Moulding shops need parts and sprues lifted out of the press as soon as the mould opens, then laid down beside the machine. We are a specialist maker and sell through dealers, about 400 units a year. We want a top-entry take-out robot for mid-size injection moulding machines. It should be middle-priced, and dealers must be able to install and service it with hand tools and ordinary spares.

The robot stands on the press's fixed platen. The platen's top has six M12 threads, 30 mm deep, centred on the press's centre line. They form two rows, 26 and 202 mm behind the mould face, at 243 mm pitch. Grippers fit an ISO 9409-1-40-4-M6 flange, and the press connects through Euromap 67. The robot works indoors, in warm air with dust and oil mist, around the clock. Losing power or air must not drop the arm or the part. The press may close only when the robot reports itself clear.

| Need | Target or limit |
|---|---|
| Load, gripper and part | 12 kg, centre of mass up to 100 mm in front of the flange face |
| Sideways reach | press centre line to 1,800 mm beside it |
| Reach along the press | 850 mm stroke; flange face up to 950 mm from the fixed platen's mould face |
| Vertical reach | 1,050 mm stroke; flange centre to 650 mm below the platen's top |
| Part turning | upright to flat, 90° |
| Headroom above the platen | 2,400 mm at most |
| Thickness inside the open mould, without gripper | 130 mm at most |
| Motion while the mould is open (1,000 mm down, 150 out, 1,000 up) | 1.5 s at most |
| Repeatability at the flange | ±0.5 mm |
| Mass | 300 kg at most |
| Supply | 400 V three-phase, 3 kW; air at 6 bar |

## Design

**What the mould asks for**

Two cases set the sizes. One is the quick dive between the mould halves, where time and thickness count. The other is the set-down 1,800 mm to the side with the arm fully out, where the frame sags most.

A swinging arm would be cheaper, but it sweeps an arc and cannot set a part down anywhere in a rectangle. I take three straight axes: Z along a beam across the press, X along an arm parallel to the press, and Y vertical. The strokes are 2,000, 970 and 1,200 mm.

For Y I compare a telescope with a single arm. The single arm's top reaches 2,160 mm above the platen, inside the 2,400 limit. A telescope would add a second rail and belt to the mass that must move fastest, so the single arm wins.

**A beam that hangs out on one side**

The riser stands on the press's centre line. The beam reaches about 2 m past its nearest support, and the load up to 1.8 m. The riser leans 20° along the beam, which moves its head 124 mm toward the overhang.

I estimate the moving masses as carriage 18 kg, arm 22, cross carriage 18, vertical arm and wrist 15, and load 12, so 85 kg in all. The beam is a closed steel box, 196 x 168 mm in 4 mm sheet, with a trough in its top for the energy chain. Its second moment of area is about 13.3 million mm⁴. At the far end it bends 834 x 1,800³ / (3 x 210,000 x 13.3 million) = 0.6 mm. The extended arm twists it with about 690 N m, which lowers the tool another 1.7 mm if the stitch welds keep the box closed. The same section in aluminium would give three times both figures, so the beam stays steel.

At 400 a year, laser-cut and folded sheet needs no tooling. The rail seats and their 2.5 mm shoulders are milled after welding and stress relief, because welding would pull finished seats out of line. Threads for the riser's bolts sit in 15 mm pads, since a 4 mm wall holds little more than two turns of M12.

Two size 25 rails stand 150 mm apart. The worst moment comes when Y pulls its peak 1,140 N with the arm out: about 1.8 kN m. That puts roughly 7 kN on the worst block, against a rating of 27 kN; the blocks' life around the clock has yet to be worked out from the whole cycle.

The demoulding arm and the vertical arm are extrusions of our own. Each needs about 600 m a year, enough to justify a die. The arm's section includes a channel for its belt and ports for the end screws. Carriages are aluminium plate, faced where the blocks sit. The hood and covers are vacuum formed, as 400 a year would not repay injection tools.

**Three belts, three motors**

Ball screws of 2 m would whip at these speeds, and racks need grease above the mould. I use steel-corded toothed belts on 40-tooth pulleys, 200 mm a turn. The Z and Y belts are clamped at both ends and loop round a pulley between two idlers. The Y motor can therefore stay on the cross carriage, which keeps some 6 kg off the vertical arm.

- **Z:** 2.4 N m x 5 / 0.0318 m = 377 N, about 350 N after losses and 1,050 N at peak. That accelerates 85 kg at 12 m/s². The speed is 2.5 m/s, with the motor at 3,750 rpm.
- **X:** 1.3 N m x 5 / 0.0318 m = 204 N, about 190 N usable and 570 N at peak. That gives 45 kg about 12.7 m/s². The speed is 2 m/s.
- **Y:** 3.2 N m x 4 / 0.0318 m = 402 N, about 380 N usable. Holding 27 kg takes 265 N. The speed is 3 m/s.

Y's brake holds 4 x 4 / 0.0318 = 503 N, nearly twice the weight. I plan 700 N of pretension on the wide belts. At Y's peak the pulley shaft then carries 1,840 + 700 N, so I choose gearboxes with taper roller bearings rated for 5,500 N. Polyurethane buffers stand 5 mm beyond every stroke. They are for slow overruns only.

**Thin enough for the mould**

The vertical profile is 56 mm wide along the mould's opening. With its buffer ear, the tool plate and the flange's 8 mm rim, the whole takes 123 mm. An 80 mm profile would be about twice as stiff, but would take 146 mm and break the limit. The price is sway: at full depth, 12 kg x 12.7 m/s² bends the arm nearly 3 mm, and it rings at about 9 Hz. X needs a soft ramp.

**The wrist**

Only two positions are needed, so air does the turning. A 50 mm cylinder pushes a round rack against a 20 mm radius pinion. At 6 bar it lifts with 1,178 N x 0.02 m = 23.6 N m, where the load needs 12 x 9.81 x 0.142 = 16.7 N m. A crank with the same 35 mm stroke would have only 17.5 mm of lever in the upright position, where the load pulls hardest.

Air presses the flap on an adjustable screw at each end, which takes up the gear play. A spring-driven taper bolt locks the rack after each flip, and air draws it back. If air fails, the bolt stays in; check valves hold a flap caught halfway.

The hard case is a quick stop on the way down with full load. The arm slows at 32 m/s², so the pivot sees 12 x 42 x 0.142 = 72 N m and the rack 3.6 kN. The bolt's 8° taper then wants to back out with 500 N, and friction has to hold it.

**Lines, assembly and service**

Three energy chains carry cables from the cabinet behind the beam, and air from the beam's end, to a valve box on the vertical arm. From there, lines run down inside the profile. Each motor has a single 10 mm cable. Two-channel switches report "arm clear" and "arm up" to a safety relay, which frees the press only while one of them sees its target.

The build runs from riser and beam to rails, main carriage, arm, cross carriage, vertical arm and wrist, then chains and covers. The hood comes off with four screws. Once the lock, flap and pinion are off, the wrist housing comes down with four more, leaving the Y belt tight. Motors, gearboxes, rails, belts and bearings are bought, so dealers can stock them.

**Check against the brief**

| Target | Verdict |
|---|---|
| 12 kg at 100 mm | flip torque met, 23.6 against 16.7 N m; quick stop missed, as it overloads the pinion's key; to be tested once a splined seat replaces the key |
| Sideways reach | met, 1,996 mm against 1,800; passes the centre line by 4 mm |
| Along the press | met, 970 mm stroke against 850 and 1,100 mm reach against 950 |
| Vertical | met, 1,200 mm stroke against 1,050 and 740 mm below the platen's top against 650 |
| 90° turn | met, 31.4 mm of rack travel on the 20 mm radius, out of the cylinder's 35 mm |
| Headroom | met, 2,160 of 2,400 mm |
| Thickness | met, 115 + 8 = 123 mm with the flange's rim, of 130 mm allowed |
| Mould-open motion | to be tested; 1.3 s calculated with Y at 15 and X at 12.7 m/s²; a softer X ramp and the sway's settling add to it |
| Repeatability | to be tested |
| Mass | about 235 kg estimated; to be weighed |
| Supply | met at rated load: 2.15 kW at the motor shafts and 0.12 kW of controls leave 0.73 kW for losses, which take about 0.4 kW at 85% efficiency; air met, as the flip needs 4.3 of the 6 bar; at peak Y alone could take 1,140 N x 3 m/s = 3.4 kW, so the drive must cap its power below 3 kW, and peaks are to be tested with that cap |
| No drop without power or air | arm with a broken Y belt: missed; arm with a sound belt, and parts held by vacuum or an air gripper: to be tested; a plain valve would let an air gripper open, so its line has a piloted check valve, behind a valve that stays put without current |
| Platen, flange and press plug | platen: met, six M12 bolts at 176 x 243 mm reach 27 mm into the 30 mm threads; press plug: met, a 50-pin Euromap 67 socket; flange: to be tested with real grippers; a flat plate with a 4 mm pilot would not seat them, so the 50 mm rim stands out 8 mm and the 25 mm pilot is 8 mm deep |
| Press closes only when clear | to be tested; the arm counts as clear from 570 mm beside the centre line, so wide moulds and platens need a check: to half the width of the mould or the moving platen, whichever is wider, add the farthest reach toward it of gripper, part or wrist plate, which alone stands out 122 + 11 - 29 = 104 mm from the flange's centre; where the sum comes to more than 570 mm, the dealer saws the difference off the press end of the switch's cam before the first run |
| Dust and oil mist, around the clock | to be tested, and the drive's cooling with it; open vents would let the mist in, so both have filters, and a fan blows in through one of them, as warm air won't rise through a filter by itself |
| Hand tools and ordinary spares | to be tested on a first installation |
| Middle price | not costed; parts and labour have to be priced before release |

Some weak spots remain. With only 4 mm past the centre line, off-centre parts on that side need an offset gripper. Y's brake acts through its belt, so a broken belt drops the arm. This one I can't accept, and here the design misses its need: the cross carriage needs a spring-driven catch that holds the raised arm whenever a stop vents the air. The arm counts as up over the top 35 mm of its stroke, so the catch may have to take 27 x 9.81 x 0.035 = 9.3 J. Its place, its bolt and a cushion for that blow have to be worked out, and it has to be tested with full load. Lower down, the arm must be propped before anyone reaches beneath it. The model below lacks this catch, and must have it before release. The 40 mm idlers bend the belts backwards tightly; I specify high-flex cord, and belt life needs a test; if it falls short, larger idlers must replace them. In the quick stop the pinion's key sees about 430 MPa on its flank, far above the 150 MPa or so usual for keys, so a splined seat must replace it. If the test still shows damage, the quick stop must brake more softly, and fully loaded moves must run slower to suit.

design.py (build123d, millimetres) builds the pieces and their assembly, and ends with product, the parts list, where each made piece names the folder of its shop programs. Its other words: bodies: what moves as one, the first standing still; joins: how the copies of a body hold; joints: a tree, each at 0 in the pose drawn; after: joints that move first; stops: copies that meet at the end of a range; couples: gears, screws, belts and cables; cables: drawn only; order: each copy with the way it comes from, and how far; show: about six seconds of the product at work; stands: false if it is held, hung or bolted down; mounted: what a wall, door or bench holds; slings: cloth or cord fast to two bodies; edge: stands at a table's edge; part_of: the larger machine; yearly: how many are made in a year; spec: the ratings, loads, sizes and flows of such a product; drives: what moves each axis; tools: tool points with their payload; unit: two parts of one bought reducer or screw; tolerances: datums, sizes and fits that matter, by piece. Part 1 of 5:

FILE: design.py
"""Top-entry take-out robot for injection moulding machines: three belt-driven servo axes and an air-driven flip wrist."""
import functools
import math
from collections import namedtuple

from build123d import *


# ------------------------------------------------------------------ axes
STROKES, FLIP = ((-1355, 645), (-495, 475), (-750, 450)), 90
RUN_OUT = 5  # free travel between the end of a stroke and its buffer
Z_RANGE, X_RANGE, Y_RANGE = ((low - RUN_OUT, high + RUN_OUT) for low, high in STROKES)
PAYLOAD_KG = 12
LEAD_IN = 0.5
DATUM_H, DATUM_W = 2.5, 4  # the shoulders that a master rail or its blocks are pushed against
PORT_R, GROMMET_WALL, GROMMET_LIP = 8, 1.5, 0.7  # the windows that lines pass are lined with rubber

# ------------------------------------------------------------------ riser
PLATEN_Z = 27  # the face of the press's fixed platen; the bolts reach this far into it
RISER_PLATE, RISER_STOCK, RISER_H, RISER_LEAN = 13, 2, 342, 20  # foot and head are faced after welding
RISER_W, RISER_L, RISER_WALL, RISER_BEND = 140, 432, 6, 8
FOOT_W, FOOT_L, FOOT_Y = 212, 540, -27
FOOT_BOLT_X, FOOT_BOLT_PITCH = 88, 243
HEAD_L, HEAD_Y = 525, 997.5
PAD_YS, PAD_L, PAD_W, PAD_BOLT_PITCH = (750, 992.5, 1235), 176, 30, 70
PAD_T, PAD_DOWEL_X, PAD_DOWEL_D, PAD_DOWEL_L = 15, 35, 10, 30

# ------------------------------------------------------------------ traverse beam
BEAM_W, BEAM_L, BEAM_H, BEAM_WALL, BEAM_BEND = 196, 2500, 168, 4, 5
END_T = 10
TROUGH_W, TROUGH_FLOOR, TROUGH_H = 104, 100, 60
DECK, BED_T, SEAT_DEPTH = 162, 12, 2.5
BED_W = (BEAM_W - TROUGH_W) / 2 - 2 * BEAM_WALL
RAIL_X = (BEAM_W - BED_W) / 2 - BEAM_WALL
TAB_L, TAB_PITCH, TAB_COUNT, TAB_OUT, TAB_PLAY = 35, 170, 15, 2.5, 0.4
BED_NOTCH_L, BED_NOTCH_W, TROUGH_NOTCH_Z = 75, 6, 141  # room for the belt clamps
EAR_W, EAR_TOP, SHOULDER_TOP, BELT_LUG, BELT_LUG_H = 50, 227, 165, 59, 44  # a lug on the ear takes the belt clamp
Z_BUFFER_X, Z_BUFFER_Z, Z_BUFFER_D, Z_BUFFER_L = 80, 209, 25, 70
FAR_BUFFER_X, FAR_EAR_TOP = -20, 191
CAM_L, CAM_Y, CAM_X, CAM_H, CAM_FOOT, CAM_FACE, CAM_SCREW_PITCH = 1470, -140, -102, 18, 20, 18, 470
CABINET_D, CABINET_H, CABINET_Z, LID_D = 74, 146, 12, 30
THIN, THIN_BEND, BRACKET_T, BRACKET_BEND = 2, 2, 3, 3
CABINET_X = -BEAM_W / 2 - THIN
CABINET_MID = CABINET_Z + CABINET_H / 2
LID_EDGE = -BEAM_W / 2 - CABINET_D + LID_D
JOINT_GAP, TRAY_JOINT, LID_SCREW_YS = 0.5, 45, (70, 625, 1180)  # the cabinet has two trays and two lids
CABLE_PORT_Y, CABLE_PORT_L, CABLE_PORT_H = -40, 130, 24  # cabinet to trough
CHAIN_LIFT = TROUGH_FLOOR + 17.5
CABLE_PORT_Z = CHAIN_LIFT + 12
PLUG_PORT_Y, PLUG_PORT_L, PLUG_PORT_H = 1160, 60, 30  # from the press's plug to the cabinet
PRESS_PLUG_X, PRESS_PLUG_Z, SOCKET_X, MAINS_Z, PENDANT_Z = 25, 58, -119, 36, 134
LIGHT_X, LIGHT_Z = 72, 120
SOCKET_THREAD, SOCKET_PITCH = 20, 1.5
REGULATOR_X, REGULATOR_Z, REGULATOR_SCREW, REGULATOR_LIFT = -72, 112, 26, 29
DUMP_X, DUMP_Z, AIR_HOLE, DUMP_LEAD_X, DUMP_LEAD_Z, LEAD_HOLE = -4, 120, 11, -41, 74, 14
MODULE_Z, EARTH_YS, EARTH_WASHER, LID_STUD_Y = 71, (0, 1080), 1, 50
Module = namedtuple("Module", "y length height depth")
SERVO_MODULE, CONTROLLER = Module(330, 420, 104, 62), Module(690, 190, 104, 45)
SUPPLY, SAFETY_RELAY, RESISTOR = Module(-330, 200, 98, 42), Module(930, 110, 100, 50), Module(-580, 150, 98, 30)
VENT_L, VENT_H, VENT_SCREW_X, VENT_SCREW_Y, VENT_PLUG_X = 252, 104, 120, 47, 10  # the fan's plug reaches in through a slot of the lid

# ------------------------------------------------------------------ profile rails: NS25 and HG20 sizes
Guide = namedtuple("Guide", "width height screw sunk total block_w block_l gap across along")
RAIL_25 = Guide(23, 18, 6, 9, 33, 48, 83, 7, 35, 35)
RAIL_20 = Guide(20, 17.5, 5, 8.5, 30, 44, 77.5, 4.6, 32, 36)
RAIL_PITCH = 60
Z_RAIL_L, TOP_RAIL_L, SIDE_RAIL_L, Y_RAIL_L = 2390, 1215, 1185, 1500  # each runs on under its blocks while a buffer is squeezed to half

# ------------------------------------------------------------------ belt drives: AT5 belts on 40 teeth, 200 a turn
TEETH, BELT_PITCH, PULLEY_D, GROOVE_DEPTH, GROOVE_TOP, GROOVE_ROOT = 40, 5, 62.4, 1.1, 3.6, 2.6
BELT_T, BELT_WIDE, BELT_NARROW = 1.5, 32, 25
MOUNT_T, WHEEL_GAP, WHEEL_W = 12, 9, 36
BELT_MID = WHEEL_GAP + WHEEL_W / 2
IDLER_D, IDLER_LIP, IDLER_LIP_T, IDLER_X = 40, 3, 1.5, 43
IDLER_Y = PULLEY_D / 2 + BELT_T + IDLER_D / 2
BELT_BACK = IDLER_X + IDLER_D / 2
AXLE_COLLAR, AXLE_SUNK, AXLE_WASHER_T, WASHER_T = 20, 2, 3, 2
WHEEL_END = WHEEL_GAP + WHEEL_W
AXLE_END = WHEEL_END + 0.3  # the axle takes the screw's load, and leaves the inner rings this end play
Bearing = namedtuple("Bearing", "bore outside width land")
BEARING_6002, BEARING_6902 = Bearing(15, 32, 9, 20.4), Bearing(15, 28, 7, 19.2)
BEARING_PRESS = 0.015  # N7 seats in aluminium
# gearboxes for belt drives (PLHE 80 and 60 sizes): taper roller bearings in a long spigot, with the belt over the middle of the shaft
Gearbox = namedtuple("Gearbox", "size length flange circle screw shaft shaft_l collar key key_l end_screw washer washer_t hub recess radial")
BIG_GEAR = Gearbox(80, 103, 80, 100, 6, 22, 56, 30, 6, 28, 8, 28, 3, 36, None, 5500)
SMALL_GEAR = Gearbox(60, 79, 70, 75, 5, 16, 48, 25, 5, 22, 5, 20, WASHER_T, 32, 22, 3200)
COLLAR_H, GEAR_SPIGOT_H, GEAR_FLANGE, GEAR_SCREW_SUNK, SPIGOT_H, MOTOR_FLANGE = 20, 18, 10, 4, 3, 8
HUB_WALL, HUB_SLIT, HUB_SEAT, HUB_SCREW_Z = 10, 1.5, 4, 20
Motor = namedtuple("Motor", "size length spigot circle screw shaft shaft_l cap cap_l")
MOTOR_750, MOTOR_400 = Motor(80, 84, 70, 90, 5, 19, 35, 62, 22), Motor(60, 85, 50, 70, 4, 14, 30, 50, 22)
MOTOR_1000, BRAKE_L = Motor(80, 105, 70, 90, 5, 19, 35, 62, 22), 35
Z_RATIO, X_RATIO, Y_RATIO = 5, 5, 4
CLAMP_L, CLAMP_W, CLAMP_T, CLAMP_GAP, CLAMP_SCREWS, JAW_SCREW_Y = 57, 50, 11, 10, (24.5, 49.5), 20
JAW_T, JAW_NIP, JAW_PLAY = 6, 0.1, 0.6  # a jaw seats on metal at both sides of its belt, and then nips the belt's back by this much
CLAMP_HEAD_L, CLAMP_HEAD_H, CORD_LINE = 16, 7, BELT_T / 2  # the anchor screws pull in line with the belt's cords
ANCHOR_Y, ANCHOR_THREAD, STUD_L, STUD_IN, LOCK_NUT_H = 13, 11.5, 40, 11, 3
CLAMP_BITE = CLAMP_HEAD_L + 1
TOOTH_SLOT, TOOTH_DEPTH, TOOTH_FLANK, BELT_FLANK = 2.5, 1.2, 30, 25  # grooves for AT5 teeth, which are 2.5 wide at the tip and 3.6 at the root
CLAMP_TEETH = [CLAMP_BITE + BELT_PITCH * (k + 0.5) for k in range(8)]
STOP_L, STOP_W, STOP_H, STOP_AXIS, STOP_SCREW_XS, STOP_SCREW_Y = 34, 42, 36, 19, (-8, -26), 13
BUFFER_D, BUFFER_L, BUFFER_STUD = 32, 40, 10

# ------------------------------------------------------------------ main carriage
CAR_W, CAR_FRONT, CAR_BACK, CAR_LUG_W, CAR_LUG = 200, -124, 225, 42, -145
LUG_W, LUG_L, LUG_H, LUG_SCREW_X = 40, 15, 32, 12
Z_BLOCK_YS = (-95, 36)  # under the arm and its bracket, so that all four share its moment
Z_PULLEY_Y = 100
Z_SWITCH_X, Z_SWITCH_Y, Z_SWITCH_GAP, SWITCH_EAR_X, SWITCH_EAR_W, SWITCH_LEAD_Z = -132, 185, 2, -146, 40, 55
BRACKET_DOWEL_X = 60
LANES = {"Z switch": -38, "bus": -31, "Y motor": -21, "air": -10, "Y switch": -2, "Z motor": 8, "X motor": 20}  # places of the lines across the traverse chain
MOTOR_CABLE, BUS_CABLE, SWITCH_CABLE = 10, 7, 5
LANE_PORT_X, LANE_PORT_L, LANE_PORT_H = -16, 54, 32  # into the arm; a motor's plug passes
ENTRY_YS = {name: 1.5 * lane + 18 for name, lane in LANES.items()}  # where each line leaves the cabinet
ENTRY_HOLES = {name: MOTOR_CABLE if "motor" in name else BUS_CABLE if name == "bus" else SWITCH_CABLE for name in LANES if name != "air"}
HOUSING_FRONT, HOUSING_BACK, HOUSING_TOP, HOUSING_FRONT_TOP, HOUSING_LOW = -97, 208, 185, 206, 161
PLUG_X, PLUG_Z, PLUG_D, PLUG_L, PLUG_HOLE = 79, 186, 40, 18, 25
HOOD_WALL, HOOD_ROUND, DRAFT = 2.5, 8, 3
HOOD_SIDE = [(-120, 190), (-22, 266), (145, 266), (190, 241), (275, 120)]
HOOD_TRIM = [(-130, 208), (-65, 208), (-38, 163), (175, 163), (203, 120), (203, 100), (-130, 100)]
HOOD_TRIM_X, HOOD_FACET, HOOD_SCREW_Z, HOOD_SCREW_YS = 56, ((104, -35), (68, -120)), 178, (-15, 150)
PANEL_W, PANEL_L, PANEL_DEPTH, PANEL_UP = 125, 62, 3, 76
CARD_L, CARD_W, CARD_T, CARD_HOLE_X, CARD_HOLE_Y, CARD_LIFT = 100, 70, 1.6, 45, 30, 8
CARD_SOCKETS = {"bus in": (-42, 14), "bus out": (-42, -14), "valves": (-10, 24), **{f"input {k}": (x, -24) for k, x in enumerate((-25, -10, 5, 25), 1)}}

# ------------------------------------------------------------------ demoulding arm
ARM_W, ARM_H, ARM_FLAT, ARM_CHAMFER, ARM_ROOT, ARM_TIP = 135, 130, 70, 17, -222, 1242
ARM_DECK, ARM_WALL, LAND_WALL, CHANNEL_H, CHANNEL_D, CHANNEL_WALL = 7, 4, 9, 84, 56, 8
PORT_D, PORT_YS, PORT_Z = 11, (-126, -67), 30  # screw ports
LAND_Z = (ARM_H + CHANNEL_H) / 4
TOP_RAIL_Y, X_RAIL_START, ACCESS_D, JAW_ACCESS_D = -22, 22, 14.5, 10.5
TOP_DATUM_Y = TOP_RAIL_Y + RAIL_20.width / 2
ROOT_T, TIP_T, TIP_EAR_FRONT, TIP_EAR_BACK, TIP_EAR_TOP = 3, 8, -36, 15, 74
CAP_H, CAP_STRAIGHT, CAP_FACE, COVER_WALL, COVER_ROUND, COVER_GAP = 42, 28, 74, 2, 6, 0.5
X_PULLEY_X, X_IDLER_X, TENSION_L, TENSION_BACK, TENSION_SLIDE = -38, 1200, 58, 20, 4
TENSION_FOOT_X, TENSION_FOOT_Z, TENSION_SCREWS = 15, -28, ((-5, LAND_Z), (26, LAND_Z), (26, -LAND_Z))  # the foot stands back from the side rail
X_STOP_Z = -5
LINE_SLOT_X, LINE_SLOT_L, LINE_SLOT_W = 595, 76, 42  # under the chain

# ------------------------------------------------------------------ cross carriage
CROSS_X, CROSS_T, CROSS_LEFT, CROSS_RIGHT, CROSS_BOTTOM = 604, 15, -58, 156, -78
TOP_BLOCK_XS, SIDE_BLOCK_XS, Y_BLOCK_ZS = (-20, 90), (-20, 62), (62, 189)
TOWER_LEFT, TOWER_RIGHT, TOWER_TOP, TOWER_KNEE, TABLE_DOWEL_XS = -24, 36, 228, 198, (-45, 106)
Y_BUFFER_X, Y_BUFFER_Y = -46, 22
RIB_T, RIB_D, RIB_HEAD, RIB_SCREW_ZS, RIB_DOWEL_ZS = 20, 65, 30, (55, 125, 185), (80, 155)
TABLE_Z = ARM_H / 2 + RAIL_20.total
BACK_Y = RAIL_20.total + CROSS_T
DRIVER_X, DRIVER_L, DRIVER_NOSE, DRIVER_LOW, DRIVER_HEEL, DRIVER_SCREW_YS = -18, 80, -52, -22, 12, (-45, 6)
DRIVER_WEB, DRIVER_POCKET_Y, DRIVER_POCKET_Z, DRIVER_SCREW_X = 30, -12, 19, 28  # the buffers meet the web between two pockets
DRIVER_GROOVES = [DRIVER_X + BELT_PITCH * (k - 7.5) for k in range(16)]
DRIVER_JAW_XS = [DRIVER_GROOVES[k] for k in (1, 6, 9, 14)]
Y_PULLEY_Z = 151
Y_SWITCH_X, Y_SWITCH_Z, SWITCH_LIFT, SWITCH_SCREWS = 55, 24, 25, (16, 34)  # sees the lower belt jaw over the top 35 of the stroke
DRIVE_PLATE = [(38, 60, 4), (198, 60, 4), (198, 208, 4), (166, 246, 4), (38, 246, 4)]
DRIVE_PLATE_HOLE, DRIVE_DOWELS = (171, 115), ((76, 68), (146, 92))
SHELF_Z, SHELF_LEFT, SHELF_NECK, SHELF_RIGHT, SHELF_LIP, SHELF_TAB, SHELF_TAB_END = 215, 50, 79, 184, 26, 31, 159
SHELF_T, SHELF_BEND = 4, 4
POST_H, POST_SIDE, POST_FOOT, POST_WINDOW_W, POST_WINDOW_H, POST_WINDOW_Z = 188, 40, 31, 52, 24, 27

# ------------------------------------------------------------------ vertical arm
RAM_W, RAM_D, RAM_L, RAM_Z, RAM_CAP = 56, 104, 1510, 210, 10
RAM_FRONT, RAM_WALL, RAM_BACK, RAM_WEB_Y = 6, 3, 5, 50
RAM_PORT_X, RAM_PORT_YS = 20.5, (20, 70, 92)
Y_RAIL_Z, Y_BELT_OUT, BELT_EAR, BELT_EAR_W = 753, 15, 24, 42
LINE_HOLE_Y, LINE_HOLE_D, TOOL_LINE_Z = 76, 25, 99
COUPLING_XS, TOOL_SOCKET_X, COUPLING_Y, COUPLING_EAR, COUPLING_THREAD, COUPLING_PITCH, COUPLING_H = (-34, -13), 8, 122, 11, 12, 1, 12
BOX_T, BOX_BEND, BOX_DEPTH = 4, 4, 112
BOX_OUTLINE = [(-28, 0), (28, 0), (64, 25), (128, 108), (154, 200), (154, 438), (-28, 438)]
BOX_Z, BOX_LINE_Z = 715, 100
WINDOW_X, WINDOW_W, WINDOW_Z, WINDOW_H, WINDOW_LIP = 102, 56, 300, 36, 22
BOX_TOP_FACET, BOX_LOW_FACET = ((62, 438), (112, 392)), ((112, 135), (30, 0))
VALVES_AT, EJECTOR_AT, BOX_CARD_AT = (88, 215), (66, 140), (21, 365)

# ------------------------------------------------------------------ wrist
WRIST_X, WRIST_Y, PIVOT_Z = -8, 29, 65
MODULE, PINION_TEETH, PINION_W, BACKLASH, ROOT_FILLET = 2, 20, 16, 0.15, 0.6
PINION_R = MODULE * PINION_TEETH / 2
PINION_SLOT, PINION_ROOF = PINION_W + 1, PINION_R + 2 * MODULE
RACK_D, RACK_TOP, RACK_END, RACK_GAPS, RACK_STUD = 18, 14, -53, range(-7, 2), 14
RACK_X = -(PINION_R + RACK_D / 2 - MODULE)
RACK_STROKE = PINION_R * math.radians(FLIP)
CYLINDER_W, CYLINDER_D, CYLINDER_L, CYLINDER_BORE, CYLINDER_STROKE, CYLINDER_BOLT, ROD_D = 62, 56, 84, 50, 35, 25, 16
FRONT_FLANGE, REAR_FLANGE, FRONT_SPIGOT, FRONT_SPIGOT_H, REAR_SPIGOT, REAR_SPIGOT_H = 10, 8, 24, 3, 16, 2
WRIST_TOP, WRIST_FLANGE, WRIST_W, WRIST_BOTTOM, WRIST_NOSE = 51, 24, 40, -21, 20
WRIST_BACK, WRIST_STEP_X, WRIST_STEP_Z = -52, -38.5, -11
UPRIGHT_STOP_Z, FLAT_STOP_X, FLAT_STOP_Y, STOP_HEAD_H = 37, -46, 8, 4  # the air presses the flap on a set screw at each end, with stroke to spare
CHEEK_T, CHEEK_R, CHEEK_H, CHEEK_BOSS, SQUARE, SHAFT_KEY = 9, 14, 36, 1, 10, 5
TOOL_BACK, TOOL_T, TOOL_W, TOOL_TOP, TOOL_BOTTOM, TOOL_CORNER = 24, 10, 60, 43, -60, 12
FLANGE_Z, FLANGE_CIRCLE, FLANGE_PILOT, FLANGE_RIM, FLANGE_H = -28, 40, 25, 50, 8  # ISO 9409-1-40-4-M6
LOCK_Z, LOCK_L, LOCK_W, LOCK_BORE, LOCK_SCREW, LOCK_D, LOCK_STROKE = 5, 22, 34, 20, 11.5, 8, 4.5
LOCK_TIP, LOCK_TAPER, LOCK_BITE, LOCK_HOLE = 6.2, 8, 4, 8.5  # the bolt's taper wedges the rack toward the flap's stop

# ------------------------------------------------------------------ energy chains
Chain = namedtuple("Chain", "width height pitch radius wall")
Z_CHAIN, X_CHAIN, Y_CHAIN = Chain(80, 35, 46, 120, 6), Chain(60, 25, 33, 75, 5), Chain(93, 35, 46, 75, 6)
Z_CHAIN_X, Z_CHAIN_BEND, Z_CHAIN_FIXED, Z_CHAIN_MOVING = -7, 655, 1060, 1530
X_CHAIN_Y, X_CHAIN_BEND, X_CHAIN_FIXED, X_CHAIN_MOVING = -82, 1030, 520, 750
Y_CHAIN_X, Y_CHAIN_BEND, Y_CHAIN_FIXED, Y_CHAIN_MOVING = 103.5, 1517, 960, 1262  # and so reaches a stroke of 1200
CHAIN_SKIN, CHAIN_SCREW_X, CHAIN_END, COMB_PITCH = 2, 17, 30, 10

# ------------------------------------------------------------------ where each link stands
BEAM_Z = PLATEN_Z + 2 * RISER_PLATE + RISER_H
RISER = Pos(-74, 2372, PLATEN_Z)
BEAM = Pos(-BEAM_W / 2, BEAM_L / 2 + END_T, BEAM_Z)
CAR = Pos(-BEAM_W / 2, 1600, BEAM_Z + DECK + RAIL_25.total + MOUNT_T)
ARM = CAR * Pos(BEAM_W / 2, 0, ARM_H / 2)
CROSS = ARM * Pos(CROSS_X, 0, 0)
RAM = Pos(CROSS_X, CAR.position.Y + BACK_Y + RAIL_20.total, RAM_Z)
BOX = RAM * Pos(0, RAM_D, BOX_Z)
WRIST = RAM * Pos(WRIST_X - RACK_X, WRIST_Y, PIVOT_Z - RAM_Z)
CAP = ARM * Pos(ARM_TIP + TIP_T, 0, 0)

PX, NX, PY, NY, PZ, NZ = (1, 0, 0), (-1, 0, 0), (0, 1, 0), (0, -1, 0), (0, 0, 1), (0, 0, -1)
SIDES = (-1, 1)
CUT = Mode.SUBTRACT
UP, DOWN = (Align.CENTER, Align.CENTER, Align.MIN), (Align.CENTER, Align.CENTER, Align.MAX)


def facing(point, z_dir, x_dir=None):
    return Plane(origin=point, x_dir=x_dir, z_dir=z_dir).location


def spot(place, x=0, y=0, z=0):
    return (place * Pos(x, y, z)).position


def row(count, pitch):
    return [(k - (count - 1) / 2) * pitch for k in range(count)]


def ring(circle, z):
    return [(x * circle / math.sqrt(8), y * circle / math.sqrt(8), z) for x in SIDES for y in SIDES]


def rail_holes(length):
    return row(round((length - 55) / RAIL_PITCH) + 1, RAIL_PITCH)


# a drive stands on its plate's pulley side: z toward the pulley, x toward the belt's straight run
Z_DRIVE = CAR * facing((TROUGH_W / 2 - BEAM_WALL - BELT_T - BELT_BACK, Z_PULLEY_Y, -MOUNT_T), NZ, PX)
Y_BELT_X = RAM_W / 2 + Y_BELT_OUT
Y_DRIVE = CROSS * facing((Y_BELT_X + BELT_T + BELT_BACK, BACK_Y + MOUNT_T, Y_PULLEY_Z), PY, NX)
X_DRIVE = ARM * facing((X_PULLEY_X, 0, 0), NY, PX)
DRIVES = {"Z": (Z_DRIVE, BIG_GEAR, MOTOR_750), "Y": (Y_DRIVE, BIG_GEAR, MOTOR_1000), "X": (X_DRIVE, SMALL_GEAR, MOTOR_400)}
GEAR_AT = {axis: at * Pos(0, 0, -MOUNT_T) for axis, (at, gear, motor) in DRIVES.items()}
CASE_AT = {axis: at * Rot(0, 0, {"Z": 180, "Y": -90, "X": 0}[axis]) for axis, at in GEAR_AT.items()}  # turned so that a key reaches the hub screw
MOTOR_AT = {axis: GEAR_AT[axis] * Pos(0, 0, -gear.length) for axis, (at, gear, motor) in DRIVES.items()}
IDLERS = [at * Pos(IDLER_X, side * IDLER_Y, 0) for at in (Z_DRIVE, Y_DRIVE) for side in SIDES] + [X_DRIVE * Pos(X_IDLER_X - X_PULLEY_X, 0, 0)]
IDLER_BEARINGS = [at * Pos(0, 0, z) for at in IDLERS for z in (WHEEL_GAP, WHEEL_GAP + WHEEL_W - BEARING_6002.width)]
Z_BELT_Z, Y_BELT_Y = DECK + RAIL_25.total - BELT_MID, MOUNT_T + BELT_MID - RAIL_20.total
# each belt's first clamp is screwed fast to its end plate; the second is drawn up by two studs
CLAMPS = [BEAM * facing((TROUGH_W / 2 - BEAM_WALL, side * (BEAM_L / 2 - gap), Z_BELT_Z), NX, (0, -side, 0)) for side, gap in zip(SIDES, (0, CLAMP_GAP))] + [
    RAM * facing((Y_BELT_X, Y_BELT_Y, z), PX, way) for z, way in ((RAM_L, NZ), (CLAMP_GAP, PZ))]
ANCHORS = [at * facing((0, side * ANCHOR_Y, CORD_LINE), NX) for at in CLAMPS[1::2] for side in SIDES]

# a rail lies along its own x, on z = 0
Z_RAILS = [BEAM * facing((side * RAIL_X, 0, DECK), PZ, PY) for side in SIDES]
TOP_RAIL = ARM * Pos(X_RAIL_START + TOP_RAIL_L / 2, TOP_RAIL_Y, ARM_H / 2)
SIDE_RAIL = ARM * facing((X_RAIL_START + SIDE_RAIL_L / 2, 0, -LAND_Z), PY, PX)
Y_RAIL = RAM * facing((0, 0, Y_RAIL_Z), NY, PZ)
Z_BLOCKS = [CAR * facing((side * RAIL_X, y, -MOUNT_T - RAIL_25.total), PZ, PY) for side in SIDES for y in Z_BLOCK_YS]
TOP_BLOCKS = [CROSS * Pos(x, TOP_RAIL_Y, ARM_H / 2) for x in TOP_BLOCK_XS]
SIDE_BLOCKS = [CROSS * facing((x, 0, -LAND_Z), PY, PX) for x in SIDE_BLOCK_XS]
Y_BLOCKS = [CROSS * facing((0, BACK_Y + RAIL_20.total, z), NY, PZ) for z in Y_BLOCK_ZS]

# a stop block's buffer face is its own x = 0, and looks toward +x
STOPS = [CROSS * facing((DRIVER_X + end + side * (DRIVER_WEB / 2 + BUFFER_L), -CHANNEL_D, X_STOP_Z), PY, (-side, 0, 0)) for side, end in zip(SIDES, X_RANGE)] + [
    CAR * facing((FAR_BUFFER_X, BEAM.position.Y + BEAM_L / 2 - CAR.position.Y - Z_RANGE[1] - BUFFER_L, -MOUNT_T), NZ, PY)]
BUFFERS = [at * facing((0, 0, STOP_AXIS), PX) for at in STOPS] + [RAM * facing((Y_BUFFER_X, Y_BUFFER_Y, z), way) for z, way in ((0, PZ), (RAM_L, NZ))]
RIB_LOW, RIB_TOP = (RAM_Z - CROSS.position.Z + z for z in (Y_RANGE[1] + BUFFER_L, RAM_L + Y_RANGE[0] - BUFFER_L))
Z_BUFFER = BEAM * facing((Z_BUFFER_X, -BEAM_L / 2, Z_BUFFER_Z), PY)
LUG = CAR * Pos(Z_BUFFER_X, CAR_LUG, -MOUNT_T)
CAM = BEAM * Pos(CAM_X, CAM_Y, CABINET_Z + CABINET_H)

BEDS = [BEAM * Pos(side * RAIL_X, 0, DECK) * Rot(0, 0, 90 - side * 90) for side in SIDES]
PADS = [BEAM * Pos(0, y, BEAM_WALL) for y in PAD_YS]
PAD_DOWELS = [at * Pos(PAD_DOWEL_X, 0, -BEAM_WALL - RISER_PLATE) for at in PADS[::2]]
NEAR_END, FAR_END = (BEAM * Pos(0, side * BEAM_L / 2, 0) for side in SIDES)
LIDS = [BEAM, BEAM * Pos(0, 0, 2 * CABINET_MID) * Rot(180, 0, 0)]
LID_STUDS = [at * facing((LID_EDGE - LID_D, LID_STUD_Y, CABINET_MID), PX) for at in LIDS]
VENTS = [at * facing((LID_EDGE - LID_D, SERVO_MODULE.y, CABINET_MID), NX, PY) for at in LIDS]
VENT_HOLES = [(x * VENT_SCREW_X, y * VENT_SCREW_Y) for x in SIDES for y in SIDES]
LID_CAPS = [BEAM * facing((LID_EDGE, side * BEAM_L / 2, CABINET_MID), (0, side, 0), PX) for side in SIDES]
MODULES = (SERVO_MODULE, CONTROLLER, SUPPLY, SAFETY_RELAY, RESISTOR)
MODULE_AT = [BEAM * facing((CABINET_X, m.y, MODULE_Z), NX, NY) for m in MODULES]
PLUGS_AT = [FAR_END * facing((x, END_T, z), PY, PX) for x, z in ((PRESS_PLUG_X, PRESS_PLUG_Z), (SOCKET_X, MAINS_Z), (SOCKET_X, PENDANT_Z), (LIGHT_X, LIGHT_Z))]
REGULATOR, DUMP_VALVE, DUMP_LEAD = (FAR_END * facing((x, END_T, z), PY, PZ) for x, z in ((REGULATOR_X, REGULATOR_Z), (DUMP_X, DUMP_Z), (DUMP_LEAD_X, DUMP_LEAD_Z)))
CARDS = [CAR * facing((-CAR_W / 2 + CARD_LIFT - THIN, 135, 105), PX, PY), BOX * facing((BOX_CARD_AT[0], CARD_LIFT, BOX_CARD_AT[1]), PY, PZ)]
CARD_HOLES = [(x * CARD_HOLE_X, y * CARD_HOLE_Y) for x in SIDES for y in SIDES]
VALVES, EJECTOR = (BOX * facing((x, BOX_T, z), PY, PX) for x, z in (VALVES_AT, EJECTOR_AT))
CAP_SPACERS = [CAP * facing((0, y, 0), PX) for y in (-97, -32)]
BOX_SPACERS = [BOX * facing((x, BOX_T, z), PY) for x, z in ((66, 372), (38, 180))]
Z_SWITCH = CAR * Pos(Z_SWITCH_X, Z_SWITCH_Y, 0)
Z_SWITCH_FACE = CAM.position.Z + CAM_H + Z_SWITCH_GAP - CAR.position.Z
SWITCH_LEAD = CAR * facing((-CAR_W / 2 - THIN, Z_SWITCH_Y, SWITCH_LEAD_Z), NX)
LANE_PORTS = [CAR * facing((LANE_PORT_X, y, ARM_H / 2), PY, PX) for y in (MOUNT_T, -CHANNEL_D)]
Y_SWITCH = CROSS * facing((Y_SWITCH_X, BACK_Y + SWITCH_LIFT, Y_SWITCH_Z), PY, PX)
SWITCH_SPACERS = [Y_SWITCH * Pos(x, 0, -SWITCH_LIFT) for x in SWITCH_SCREWS]
*COUPLINGS, TOOL_SOCKET = (RAM * Pos(x, COUPLING_Y, 0) for x in (*COUPLING_XS, TOOL_SOCKET_X))
TOOL_LINE = RAM * facing((0, RAM_D, TOOL_LINE_Z), PY)
CHEEKS = [WRIST * facing((0, side * WRIST_W / 2, 0), (0, side, 0), PX) for side in SIDES]
WRIST_BEARINGS = [at * Pos(0, 0, -BEARING_6902.width) for at in CHEEKS]
CYLINDER = WRIST * Pos(RACK_X, 0, WRIST_TOP)
LOCK = WRIST * facing((WRIST_BACK, 0, LOCK_Z), NX, PZ)
LOCK_SCREWS = [(side * LOCK_SCREW, side * LOCK_SCREW) for side in SIDES]

# a chain bends about its own y; its fixed run lies below, and both runs leave toward +x
Z_CHAIN_AT = Pos(-BEAM_W / 2 + Z_CHAIN_X, Z_CHAIN_BEND, BEAM_Z + CHAIN_LIFT + Z_CHAIN.radius) * Rot(0, 0, 90)
X_CHAIN_AT = ARM * Pos(X_CHAIN_BEND, X_CHAIN_Y, (ARM_H + X_CHAIN.height) / 2 + X_CHAIN.radius) * Rot(0, 0, 180)
Y_CHAIN_AT = facing((CROSS_X + Y_CHAIN_X, BOX.position.Y - Y_CHAIN.height / 2 - Y_CHAIN.radius, Y_CHAIN_BEND), PY, NZ)
Z_RUNS = (Z_CHAIN_FIXED - Z_CHAIN_BEND, Z_CHAIN_MOVING - Z_CHAIN_BEND)
X_RUNS = (X_CHAIN_BEND - X_CHAIN_FIXED, X_CHAIN_BEND - X_CHAIN_MOVING)
Y_RUNS = (Y_CHAIN_BEND - Y_CHAIN_FIXED, Y_CHAIN_BEND - Y_CHAIN_MOVING)
POST_Y = RAIL_20.total + BACK_Y + RAM_D - Y_CHAIN.height - 2 * Y_CHAIN.radius

# ------------------------------------------------------------------ screws
PITCH = {3: 0.5, 4: 0.7, 5: 0.8, 6: 1, 8: 1.25, 10: 1.5, 12: 1.75}
CLEAR = {3: 3.4, 4: 4.5, 5: 5.5, 6: 6.6, 8: 9, 12: 13.5}
COUNTERBORE = {5: 9.5, 6: 11}
CAP_HEAD, BUTTON, HEX_HEAD = "ISO4762", "ISO7380", "ISO4017"
Screws = namedtuple("Screws", "body kind d length grip seats")
SCREWS = {}


def screws(name, body, kind, d, length, grip, places, points, way=PZ):
    """A set of screws. Their heads bear at the points of each place and look along way; their thread begins grip below."""
    seats = [place * facing(point, way) for place in (places if isinstance(places, list) else [places]) for point in points]
    SCREWS[name] = Screws(body, kind, d, length, grip, SCREWS[name].seats + seats if name in SCREWS else seats)


def rail_screws(name, body, guide, rails, length):
    grip = guide.height - guide.sunk
    screws(name, body, CAP_HEAD, guide.screw, 20 if guide is RAIL_25 else 16, grip, rails, [(x, 0, grip) for x in rail_holes(length)])


def block_screws(name, body, guide, blocks):
    grip = 5.5 if guide is RAIL_25 else 6.5
    screws(name, body, CAP_HEAD, guide.screw, 12, grip, blocks, [(x * guide.along / 2, y * guide.across / 2, guide.total + grip) for x in SIDES for y in SIDES])


def hub_screw(gear, motor, y):
    """A point on the screw across the slit of a gearbox's clamping hub."""
    return motor.shaft / 2 + 4.5, y, HUB_SCREW_Z - gear.length


def chain_points(chain, run, z):
    return [(run - CHAIN_END / 2, side * CHAIN_SCREW_X, z) for side in SIDES]


screws("Platen bolt", "frame", CAP_HEAD, 12, RISER_PLATE + PLATEN_Z, RISER_PLATE, RISER, [(x * FOOT_BOLT_X, FOOT_Y + y, RISER_PLATE) for x in SIDES for y in row(3, FOOT_BOLT_PITCH)])
screws("Beam bolt", "frame", HEX_HEAD, 12, 35, RISER_PLATE + BEAM_WALL, BEAM,
       [(x, y, -RISER_PLATE) for y in PAD_YS for x in row(3, PAD_BOLT_PITCH) if x < 0 or y != PAD_YS[1]], NZ)
rail_screws("Z rail screw", "frame", RAIL_25, Z_RAILS, Z_RAIL_L)
screws("Z buffer screw", "frame", BUTTON, 8, 20, END_T, Z_BUFFER, [(0, 0, -END_T)], NZ)
screws("Cam screw", "frame", BUTTON, 4, 6, 2 * THIN, CAM, [(-8, y, THIN) for y in row(4, CAM_SCREW_PITCH)])
screws("Tray screw", "frame", BUTTON, 4, 6, THIN, BEAM, [(CABINET_X, y, z) for y in (-1200, -750, -170, 75, 1060) for z in (32, 125)], NX)
screws("Earth screw", "frame", CAP_HEAD, 4, 8, THIN + EARTH_WASHER, BEAM, [(CABINET_X - EARTH_WASHER, y, PRESS_PLUG_Z) for y in EARTH_YS], NX)
for at, m in zip(MODULE_AT, MODULES):
    screws("Module screw", "frame", BUTTON, 4, 8, 2 * THIN, at, [(x * (m.length / 2 + 8), y * 35, THIN) for x in SIDES for y in SIDES])
for side in SIDES:
    screws("Lid screw", "frame", BUTTON, 4, 6, 2 * THIN, BEAM, [(LID_EDGE - 12, end * y, CABINET_MID + side * (CABINET_H / 2 + THIN)) for end in SIDES for y in LID_SCREW_YS], (0, 0, side))
screws("Tab screw", "frame", CAP_HEAD, 6, 10, THIN, LID_CAPS, [(9, 0, END_T + THIN)])
screws("Lid cap screw", "frame", BUTTON, 4, 10, THIN, LID_CAPS, [(-10, y, END_T + THIN) for y in (-12, 12)])
screws("Vent screw", "frame", BUTTON, 4, 8, THIN, VENTS, [(x, y, -THIN) for x, y in VENT_HOLES], NZ)
screws("Press plug screw", "frame", CAP_HEAD, 4, 12, 4, PLUGS_AT[0], [(x * 46, y * 21, 4) for x in SIDES for y in SIDES])
screws("Regulator screw", "frame", CAP_HEAD, 5, 12, 4, [REGULATOR, DUMP_VALVE], [(0, y * REGULATOR_SCREW, 4) for y in SIDES])
for axis, body, clamps in (("Z", "frame", CLAMPS[:2]), ("Y", "vertical arm", CLAMPS[2:])):
    screws(f"{axis} jaw screw", body, BUTTON, 5, 16, JAW_T, clamps, [(x, side * JAW_SCREW_Y, JAW_T) for x in CLAMP_SCREWS for side in SIDES])
    screws(f"{axis} anchor screw", body, CAP_HEAD, 6, 20, END_T, clamps[0], [(-END_T, side * ANCHOR_Y, CORD_LINE) for side in SIDES], NX)
for axis, body, idlers in (("Z", "main carriage", IDLERS[:2]), ("Y", "cross carriage", IDLERS[2:4]), ("X", "main carriage", IDLERS[4:])):
    at, gear, motor = DRIVES[axis]
    sunk = GEAR_SCREW_SUNK if axis == "Z" else 0
    screws(f"{axis} gearbox screw", body, BUTTON, gear.screw, 20 - sunk, MOUNT_T - sunk, at, ring(gear.circle, -sunk))
    screws(f"{axis} motor screw", body, CAP_HEAD, motor.screw, 16, MOTOR_FLANGE, MOTOR_AT[axis], ring(motor.circle, -MOTOR_FLANGE), NZ)
    screws(f"{axis} pulley screw, thread lock", f"{axis} pulley", BUTTON, gear.end_screw, 20, 1 + gear.washer_t, GEAR_AT[axis], [(0, 0, gear.shaft_l + 1 + gear.washer_t)])
    screws(f"{axis} idler screw", body, BUTTON, 8, 60, AXLE_END + AXLE_WASHER_T + AXLE_SUNK, idlers, [(0, 0, AXLE_END + AXLE_WASHER_T)])
    screws(f"{axis} hub screw", f"{axis} rotor", CAP_HEAD, 5, 12, HUB_SEAT + HUB_SLIT / 2, CASE_AT[axis], [hub_screw(gear, motor, HUB_SEAT)], PY)
block_screws("Z block screw", "main carriage", RAIL_25, Z_BLOCKS)
screws("Bracket foot screw", "main carriage", CAP_HEAD, 6, 20, 5.5, CAR, [(x, MOUNT_T / 2, -5.5) for x in row(5, 40)], NZ)
screws("Lug screw", "main carriage", CAP_HEAD, 6, 20, 8.5, LUG, [(side * LUG_SCREW_X, -8.5, MOUNT_T / 2) for side in SIDES], NY)
screws("Arm foot screw", "main carriage", CAP_HEAD, 8, 20, ARM_DECK, CAR, [(x, y, ARM_DECK) for x in (-40, 40) for y in (-105, -81)])
screws("Arm bracket screw", "main carriage", CAP_HEAD, 6, 20, MOUNT_T, ARM, [(x, MOUNT_T, side * LAND_Z) for x in (-188, -168, -7) for side in SIDES], PY)
for side in SIDES:
    screws("Housing screw", "main carriage", BUTTON, 5, 12, THIN, CAR, [(side * (CAR_W / 2 + THIN), y, -4.5) for y in (30, 70, 110)], (side, 0, 0))
HOOD_X = CAR_W / 2 + THIN + HOOD_WALL / math.cos(math.radians(DRAFT))
HOOD_SIDES = [CAR * Pos(side * HOOD_X, 0, HOUSING_TOP) * Rot(0, side * (90 - DRAFT), 0) for side in SIDES]
HOOD_SEAT = HOOD_X + (HOUSING_TOP - HOOD_SCREW_Z + 3.5) * math.tan(math.radians(DRAFT))
for side in SIDES:
    screws("Hood screw", "main carriage", BUTTON, 4, 8, HOOD_SEAT - CAR_W / 2, CAR, [(side * HOOD_SEAT, y, HOOD_SCREW_Z) for y in HOOD_SCREW_YS], (side, 0, 0))
screws("Hood card screw", "main carriage", CAP_HEAD, 3, 6, CARD_T, CARDS[0], [(x, y, CARD_T) for x, y in CARD_HOLES])
rail_screws("Top rail screw", "main carriage", RAIL_20, TOP_RAIL, TOP_RAIL_L)
rail_screws("Side rail screw", "main carriage", RAIL_20, SIDE_RAIL, SIDE_RAIL_L)
ARM_PORTS = [(y, side * PORT_Z) for y in PORT_YS for side in SIDES]
screws("Root plate screw, thread lock", "main carriage", BUTTON, 6, 16, ROOT_T, ARM, [(ARM_ROOT - ROOT_T, y, z) for y, z in ARM_PORTS], NX)
screws("Tip plate screw", "main carriage", CAP_HEAD, 6, 20, TIP_T, CAP, [(0, y, z) for y, z in ARM_PORTS], PX)
screws("Tension plate screw", "main carriage", CAP_HEAD, 6, 20, MOUNT_T, ARM, [(X_IDLER_X + x, MOUNT_T, z) for x, z in TENSION_SCREWS], PY)
screws("X tension screw", "main carriage", CAP_HEAD, 6, 30, ARM_TIP + TIP_T - X_IDLER_X + TENSION_BACK - TENSION_L, CAP, [(0, MOUNT_T / 2, 0)], PX)
screws("Tip cap screw", "main carriage", BUTTON, 4, 10, COVER_WALL, CAP_SPACERS, [(0, 0, CAP_H)])
for axis, stops in (("X", STOPS[:2]), ("Z", STOPS[2:])):
    screws(f"{axis} stop screw", "main carriage", CAP_HEAD, 6, 25, 15, stops, [(x, side * STOP_SCREW_Y, 15) for x in STOP_SCREW_XS for side in SIDES])
block_screws("Top block screw", "cross carriage", RAIL_20, TOP_BLOCKS)
block_screws("Side block screw", "cross carriage", RAIL_20, SIDE_BLOCKS)
block_screws("Y block screw", "cross carriage", RAIL_20, Y_BLOCKS)
screws("Table screw", "cross carriage", CAP_HEAD, 6, 20, 8.5, CROSS, [(x, RAIL_20.total + 8.5, TABLE_Z + CROSS_T / 2) for x in (-28, 34, 82, 130)], PY)
screws("Rib screw", "cross carriage", CAP_HEAD, 8, RIB_D + CROSS_T, RIB_D, CROSS, [(Y_BUFFER_X, BACK_Y + RIB_D, z) for z in RIB_SCREW_ZS], PY)
screws("Driver screw", "cross carriage", CAP_HEAD, 6, 20, 8.5, CROSS, [(DRIVER_X + side * DRIVER_SCREW_X, RAIL_20.total + 8.5, z) for side in SIDES for z in (-10, 16)], PY)
DRIVER_TOP = PULLEY_D / 2
screws("Driver jaw screw", "cross carriage", BUTTON, 5, 16, JAW_T, CROSS, [(x, y, DRIVER_TOP + JAW_T) for y in DRIVER_SCREW_YS for x in DRIVER_JAW_XS])
screws("Drive plate screw", "cross carriage", CAP_HEAD, 6, 20, 5.5, CROSS, [(x, BACK_Y + 5.5, z) for x, z in ((50, 69), (102, 69), (146, 69), (108, 92))], PY)
screws("Shelf screw", "cross carriage", CAP_HEAD, 4, 16, MOUNT_T, CROSS, [(x, BACK_Y + MOUNT_T, SHELF_Z + 20) for x in (62, 104, 146)], PY)
screws("Post screw, thread lock", "cross carriage", CAP_HEAD, 4, 8, SHELF_T, CROSS, [(Y_CHAIN_X + x, POST_Y - 22, SHELF_Z + SHELF_T) for x in (-32, 32)])
screws("Y switch screw", "cross carriage", CAP_HEAD, 4, 35, 26, Y_SWITCH, [(x, 0, 26) for x in SWITCH_SCREWS])
rail_screws("Y rail screw", "vertical arm", RAIL_20, Y_RAIL, Y_RAIL_L)
screws("Top cap screw", "vertical arm", BUTTON, 6, 25, RAM_CAP, RAM, [(side * RAM_PORT_X, y, RAM_L + RAM_CAP) for side in SIDES for y in RAM_PORT_YS])
screws("Wrist plate screw", "vertical arm", CAP_HEAD, 6, 25, RAM_CAP, RAM, [(side * RAM_PORT_X, y, -RAM_CAP) for side in SIDES for y in RAM_PORT_YS[1:]], NZ)
screws("Sunk plate screw", "vertical arm", CAP_HEAD, 6, 20, 3.5, RAM, [(side * RAM_PORT_X, RAM_PORT_YS[0], -3.5) for side in SIDES], NZ)
screws("Valve plate screw", "vertical arm", BUTTON, 5, 10, BOX_T, BOX, [(0, BOX_T, z) for z in (35, 160, 285, 410)], PY)
screws("Valve screw", "vertical arm", CAP_HEAD, 4, 12, 8, VALVES, [(x * 40, y * 30, 8) for x in SIDES for y in SIDES])
screws("Ejector screw", "vertical arm", CAP_HEAD, 4, 20, 16, EJECTOR, [(x * 20, 0, 16) for x in SIDES])
screws("Box card screw", "vertical arm", CAP_HEAD, 3, 6, CARD_T, CARDS[1], [(x, y, CARD_T) for x, y in CARD_HOLES])
screws("Valve cover screw", "vertical arm", BUTTON, 4, 10, COVER_WALL, BOX_SPACERS, [(0, 0, BOX_DEPTH)])
CYLINDER_BOLTS = [(x * CYLINDER_BOLT, y * CYLINDER_BOLT) for x in SIDES for y in SIDES]
screws("Cylinder screw", "vertical arm", BUTTON, 5, 16, REAR_FLANGE, CYLINDER, [(x, y, CYLINDER_L - REAR_FLANGE) for x, y in CYLINDER_BOLTS], NZ)
screws("Wrist housing screw", "vertical arm", CAP_HEAD, 5, 35, WRIST_FLANGE, CYLINDER, [(x, y, -WRIST_FLANGE) for x, y in CYLINDER_BOLTS], NZ)
STOP_REACH = TOOL_BACK - STOP_HEAD_H
screws("Upright stop screw", "vertical arm", HEX_HEAD, 6, 25, STOP_REACH - RACK_X - CYLINDER_W / 2, WRIST, [(STOP_REACH, 0, UPRIGHT_STOP_Z)], PX)
screws("Flat stop screw", "vertical arm", HEX_HEAD, 6, 20, STOP_REACH + WRIST_STEP_Z, WRIST, [(FLAT_STOP_X, FLAT_STOP_Y, -STOP_REACH)], NZ)
FLIP_STOP_NUTS = [s.seats[0] * Pos(0, 0, -s.grip) for s in (SCREWS["Upright stop screw"], SCREWS["Flat stop screw"])]
screws("Lock screw", "vertical arm", CAP_HEAD, 4, 25, LOCK_L - 5, LOCK, [(x, y, LOCK_L - 5) for x, y in LOCK_SCREWS])
screws("Pivot screw, thread lock", "flap", BUTTON, 5, 12, 2.5, CHEEKS, [(0, 0, CHEEK_BOSS + CHEEK_T + 2)])
screws("Tool plate screw", "flap", CAP_HEAD, 4, 16, 5, WRIST, [(TOOL_BACK + 5, y * (TOOL_W - CHEEK_T) / 2, z * 11) for y in SIDES for z in SIDES], PX)
screws("Z chain foot screw", "frame", BUTTON, 4, 6, CHAIN_SKIN, Z_CHAIN_AT, chain_points(Z_CHAIN, Z_RUNS[0], CHAIN_SKIN - Z_CHAIN.radius - Z_CHAIN.height / 2))
screws("Z chain head screw", "main carriage", BUTTON, 4, 12, CHAIN_SKIN + BRACKET_T, Z_CHAIN_AT, chain_points(Z_CHAIN, Z_RUNS[1], CHAIN_SKIN + Z_CHAIN.radius - Z_CHAIN.height / 2))
screws("X chain foot screw", "main carriage", BUTTON, 4, 8, CHAIN_SKIN, X_CHAIN_AT, chain_points(X_CHAIN, X_RUNS[0], CHAIN_SKIN - X_CHAIN.radius - X_CHAIN.height / 2))
screws("X chain head screw", "cross carriage", BUTTON, 4, 6, CHAIN_SKIN, X_CHAIN_AT, chain_points(X_CHAIN, X_RUNS[1], CHAIN_SKIN + X_CHAIN.radius - X_CHAIN.height / 2))
screws("Y chain foot screw", "cross carriage", BUTTON, 4, 6, CHAIN_SKIN, Y_CHAIN_AT, chain_points(Y_CHAIN, Y_RUNS[0], CHAIN_SKIN - Y_CHAIN.radius - Y_CHAIN.height / 2))
screws("Y chain head screw", "vertical arm", BUTTON, 4, 6, CHAIN_SKIN, Y_CHAIN_AT, chain_points(Y_CHAIN, Y_RUNS[1], Y_CHAIN.radius + Y_CHAIN.height / 2 - CHAIN_SKIN), NZ)

# thin sheet takes its threads from clinch nuts
CLINCH_HOLE, CLINCH_D, CLINCH_H, CLINCH_SHANK = 5.4, 7.9, 2, 0.9
LID_NUTS, HOOD_NUTS, CAM_NUTS = ([seat * Pos(0, 0, -SCREWS[name].grip) * Rot(180, 0, 0) for seat in SCREWS[name].seats] for name in ("Lid screw", "Hood screw", "Cam screw"))


# ------------------------------------------------------------------ features, used inside BuildPart
def outline(points):
    """A flat shape through (u, v) or (u, v, corner radius)."""
    with BuildSketch() as shape:
        area = sum(a[0] * b[1] - a[1] * b[0] for a, b in zip(points, [*points[1:], points[0]]))
        Polygon(*[p[:2] for p in (points if area > 0 else points[::-1])], align=None)
        for u, v, radius in (p for p in points if len(p) > 2 and p[2]):
            fillet(shape.vertices().sort_by_distance((u, v, 0))[0], radius)
    return shape.sketch


def oblong(u0, u1, v0, v1, radius=0):
    return [(u0, v0, radius), (u1, v0, radius), (u1, v1, radius), (u0, v1, radius)]


def mirrored(half):
    """The points of one half, and back again across u = 0."""
    return [*half, *[(-p[0], *p[1:]) for p in half[::-1]]]


def prism(axis, start, end, shape, mode=Mode.ADD):
    """Extrudes a shape along an axis; u and v are the two other coordinates, in their order."""
    plane = {"X": Plane.YZ.offset(start), "Y": Plane.XZ.offset(-start), "Z": Plane.XY.offset(start)}[axis]
    with BuildSketch(plane) as section:
        add(outline(shape) if isinstance(shape, list) else shape)
    extrude(section.sketch, amount=end - start, dir={"X": PX, "Y": PY, "Z": PZ}[axis], mode=mode)


def block(x0, x1, y0, y1, z0, z1, mode=Mode.ADD):
    with Locations(((x0 + x1) / 2, (y0 + y1) / 2, (z0 + z1) / 2)):
        Box(abs(x1 - x0), abs(y1 - y0), abs(z1 - z0), mode=mode)


def rod(d, z0, z1, mode=Mode.ADD, at=Location()):
    with Locations(at * Pos(0, 0, min(z0, z1))):
        Cylinder(d / 2, abs(z1 - z0), align=UP, mode=mode)


def turned(profile):
    """Revolves (diameter, z) points about z."""
    with BuildSketch(Plane.XZ) as section:
        add(outline([(d / 2, z) for d, z in profile]))
    revolve(section.sketch, Axis.Z)


def folded(path, t, bend):
    """The section of a sheet that follows the path with its left face, and is bent at each corner."""
    points = [Vector(*p) for p in path]
    ways = [(b - a).normalized() for a, b in zip(points, points[1:])]
    left, right = [], []
    for p, before, after in zip(points, [ways[0], *ways], [*ways, ways[-1]]):
        turn, mitre = before.cross(after).Z, (before + after) / (1 + before.dot(after))
        left.append((p.X, p.Y, turn and (bend if turn > 0 else bend + t)))
        right.append((p.X + t * mitre.Y, p.Y - t * mitre.X, turn and (bend + t if turn > 0 else bend)))
    return left + right[::-1]


def drill(seats, d, depth, lead_in=0):
    """Holes that go down from each seat."""
    with Locations(*seats):
        Cylinder(d / 2, depth, align=DOWN, mode=CUT)
        if lead_in:
            Cone(d / 2 - lead_in, d / 2 + lead_in, 2 * lead_in, align=DOWN, mode=CUT)


def seats(name, place, down=0):
    return [place.inverse() * seat * Pos(0, 0, -down) for seat in SCREWS[name].seats]


def clearance(place, *names):
    for name in names:
        drill(seats(name, place), CLEAR[SCREWS[name].d], SCREWS[name].grip)


def counterbored(place, name, depth):
    clearance(place, name)
    drill(seats(name, place, -depth), COUNTERBORE.get(SCREWS[name].d, 8), depth)

def tapped_through(place, depth, *names):
    for name in names:
        drill(seats(name, place, SCREWS[name].grip), SCREWS[name].d, depth)


def tap_blind(mouths, d, depth):
    drill(mouths, d, depth)
    drill(mouths, round(d - PITCH[d] + 0.01, 1), depth + 2.5 * PITCH[d])


def tapped_blind(place, *names, spare=2):
    for name in names:
        s = SCREWS[name]
        tap_blind(seats(name, place, s.grip), s.d, s.length - s.grip + spare)


def faceted(facets, radius, inset):
    """A body inside flat facets (point, outward normal), its edges rounded; inset gives the room inside a wall."""
    with BuildPart() as body:
        Box(1200, 1200, 1200)
        for point, normal in facets:
            split(bisect_by=Plane(origin=point, z_dir=normal).offset(-radius), keep=Keep.BOTTOM)
        offset(amount=radius - inset, kind=Kind.ARC)
    return body.part


def edge_facets(points, to_space, lean=(0, 0, 0)):
    """One facet on each edge of an anticlockwise path, leaning by the draft toward lean."""
    facets = []
    for (u0, v0), (u1, v1) in zip(points, points[1:]):
        normal = (Vector(to_space(v1 - v0, u0 - u1)) - Vector(to_space(0, 0))).normalized()
        facets.append((to_space(u0, v0), normal + Vector(lean) * math.tan(math.radians(DRAFT))))
    return facets


# ------------------------------------------------------------------ riser
def make_riser_foot():
    with BuildPart() as foot:
        prism("Z", 0, RISER_PLATE, oblong(-FOOT_W / 2, FOOT_W / 2, FOOT_Y - FOOT_L / 2, FOOT_Y + FOOT_L / 2, 6))
        clearance(RISER, "Platen bolt")
        drill([Pos(0, 0, RISER_PLATE)], 40, RISER_PLATE)  # vents and drains the shell
    return foot.part


def make_riser_front():
    """Half of the leaning shell: a channel whose web is cut to a parallelogram."""
    lean = math.radians(RISER_LEAN)
    half, outer, length = RISER_L / 2 * math.cos(lean), RISER_BEND + RISER_WALL, RISER_H / math.cos(lean)
    flat = half - outer
    rise, step = flat * math.tan(lean), half * math.tan(lean)
    with BuildPart() as shell:
        prism("Z", -step, length + step, folded([(0, RISER_WALL - half), (RISER_W / 2 - RISER_WALL, RISER_WALL - half),
                                                 (RISER_W / 2 - RISER_WALL, half - RISER_WALL), (0, half - RISER_WALL)], RISER_WALL, RISER_BEND))
        prism("X", -1, RISER_W, [(-half - 1, step), (-flat, step), (-flat, rise), (flat, -rise), (half + 1, -rise), (half + 1, -2 * step), (-half - 1, -2 * step)], CUT)
        prism("X", -1, RISER_W, [(half + 1, length - step), (flat, length - step), (flat, length - rise), (-flat, length + rise), (-half - 1, length + rise),
                                 (-half - 1, length + 2 * step), (half + 1, length + 2 * step)], CUT)
        with BuildSketch(Plane.YZ):
            with Locations(Pos(0, length) * Rot(0, 0, -RISER_LEAN) * Pos(0, -14)):
                SlotOverall(44, 8)  # vent
        extrude(amount=RISER_W, mode=CUT)
    return shell.part


def make_riser_back():
    with BuildPart() as shell:
        add(mirror(make_riser_front(), Plane.YZ, mode=Mode.PRIVATE))
    return shell.part


def make_riser_head():
    with BuildPart() as head:
        prism("Z", -RISER_PLATE, 0, oblong(-BEAM_W / 2, BEAM_W / 2, -HEAD_L / 2, HEAD_L / 2, 4))
        clearance(BEAM * Pos(0, HEAD_Y, 0), "Beam bolt")
        drill([Pos(PAD_DOWEL_X, y - HEAD_Y, 0) for y in PAD_YS[::2]], PAD_DOWEL_D, RISER_PLATE, LEAD_IN)
    return head.part


# ------------------------------------------------------------------ traverse beam
def make_beam_shell():
    inside = BEAM_W / 2 - BEAM_WALL
    with BuildPart() as shell:
        prism("Y", -BEAM_L / 2, BEAM_L / 2, folded([(-inside, BEAM_H), (-inside, BEAM_WALL), (inside, BEAM_WALL), (inside, BEAM_H)], BEAM_WALL, BEAM_BEND))
        with BuildSketch(Plane.YZ):
            with Locations((0, DECK + SEAT_DEPTH - (BED_T - TAB_PLAY) / 2)), GridLocations(TAB_PITCH, 0, TAB_COUNT, 1):
                Rectangle(TAB_L + TAB_PLAY, BED_T + TAB_PLAY)
        extrude(amount=BEAM_W, both=True, mode=CUT)
        cable_ports(-BEAM_W / 2)
        drill(seats("Beam bolt", BEAM, RISER_PLATE), CLEAR[12], BEAM_WALL)
        drill([Pos(PAD_DOWEL_X, y, BEAM_WALL) for y in PAD_YS[::2]], PAD_DOWEL_D + 1, BEAM_WALL)
        tapped_through(BEAM, BEAM_WALL, "Tray screw", "Module screw", "Earth screw")
    return shell.part


def cable_ports(x, plugs=True, wider=0):
    """The windows by which the lines pass between cabinet, beam and trough."""
    with BuildSketch(Plane.YZ.offset(x)) as ports:
        with Locations((CABLE_PORT_Y, CABLE_PORT_Z)):
            RectangleRounded(CABLE_PORT_L + 2 * wider, CABLE_PORT_H + 2 * wider, PORT_R + wider)
        if plugs:
            with Locations((PLUG_PORT_Y, PRESS_PLUG_Z)):
                RectangleRounded(PLUG_PORT_L + 2 * wider, PLUG_PORT_H + 2 * wider, PORT_R + wider)
    extrude(ports.sketch, amount=2 * BEAM_WALL, both=True, mode=CUT)


def make_beam_trough():
    side, top = TROUGH_W / 2, TROUGH_FLOOR - BEAM_WALL + TROUGH_H
    with BuildPart() as trough:
        prism("Y", -BEAM_L / 2, BEAM_L / 2, folded([(-side, top), (-side, TROUGH_FLOOR), (side, TROUGH_FLOOR), (side, top)], BEAM_WALL, BEAM_BEND))
        cable_ports(-side, plugs=False)
        for end in SIDES:
            block(0, TROUGH_W, end * (BEAM_L / 2 - BED_NOTCH_L), end * BEAM_L / 2, TROUGH_NOTCH_Z, top, CUT)
        tapped_through(BEAM, BEAM_WALL, "Z chain foot screw")
    return trough.part
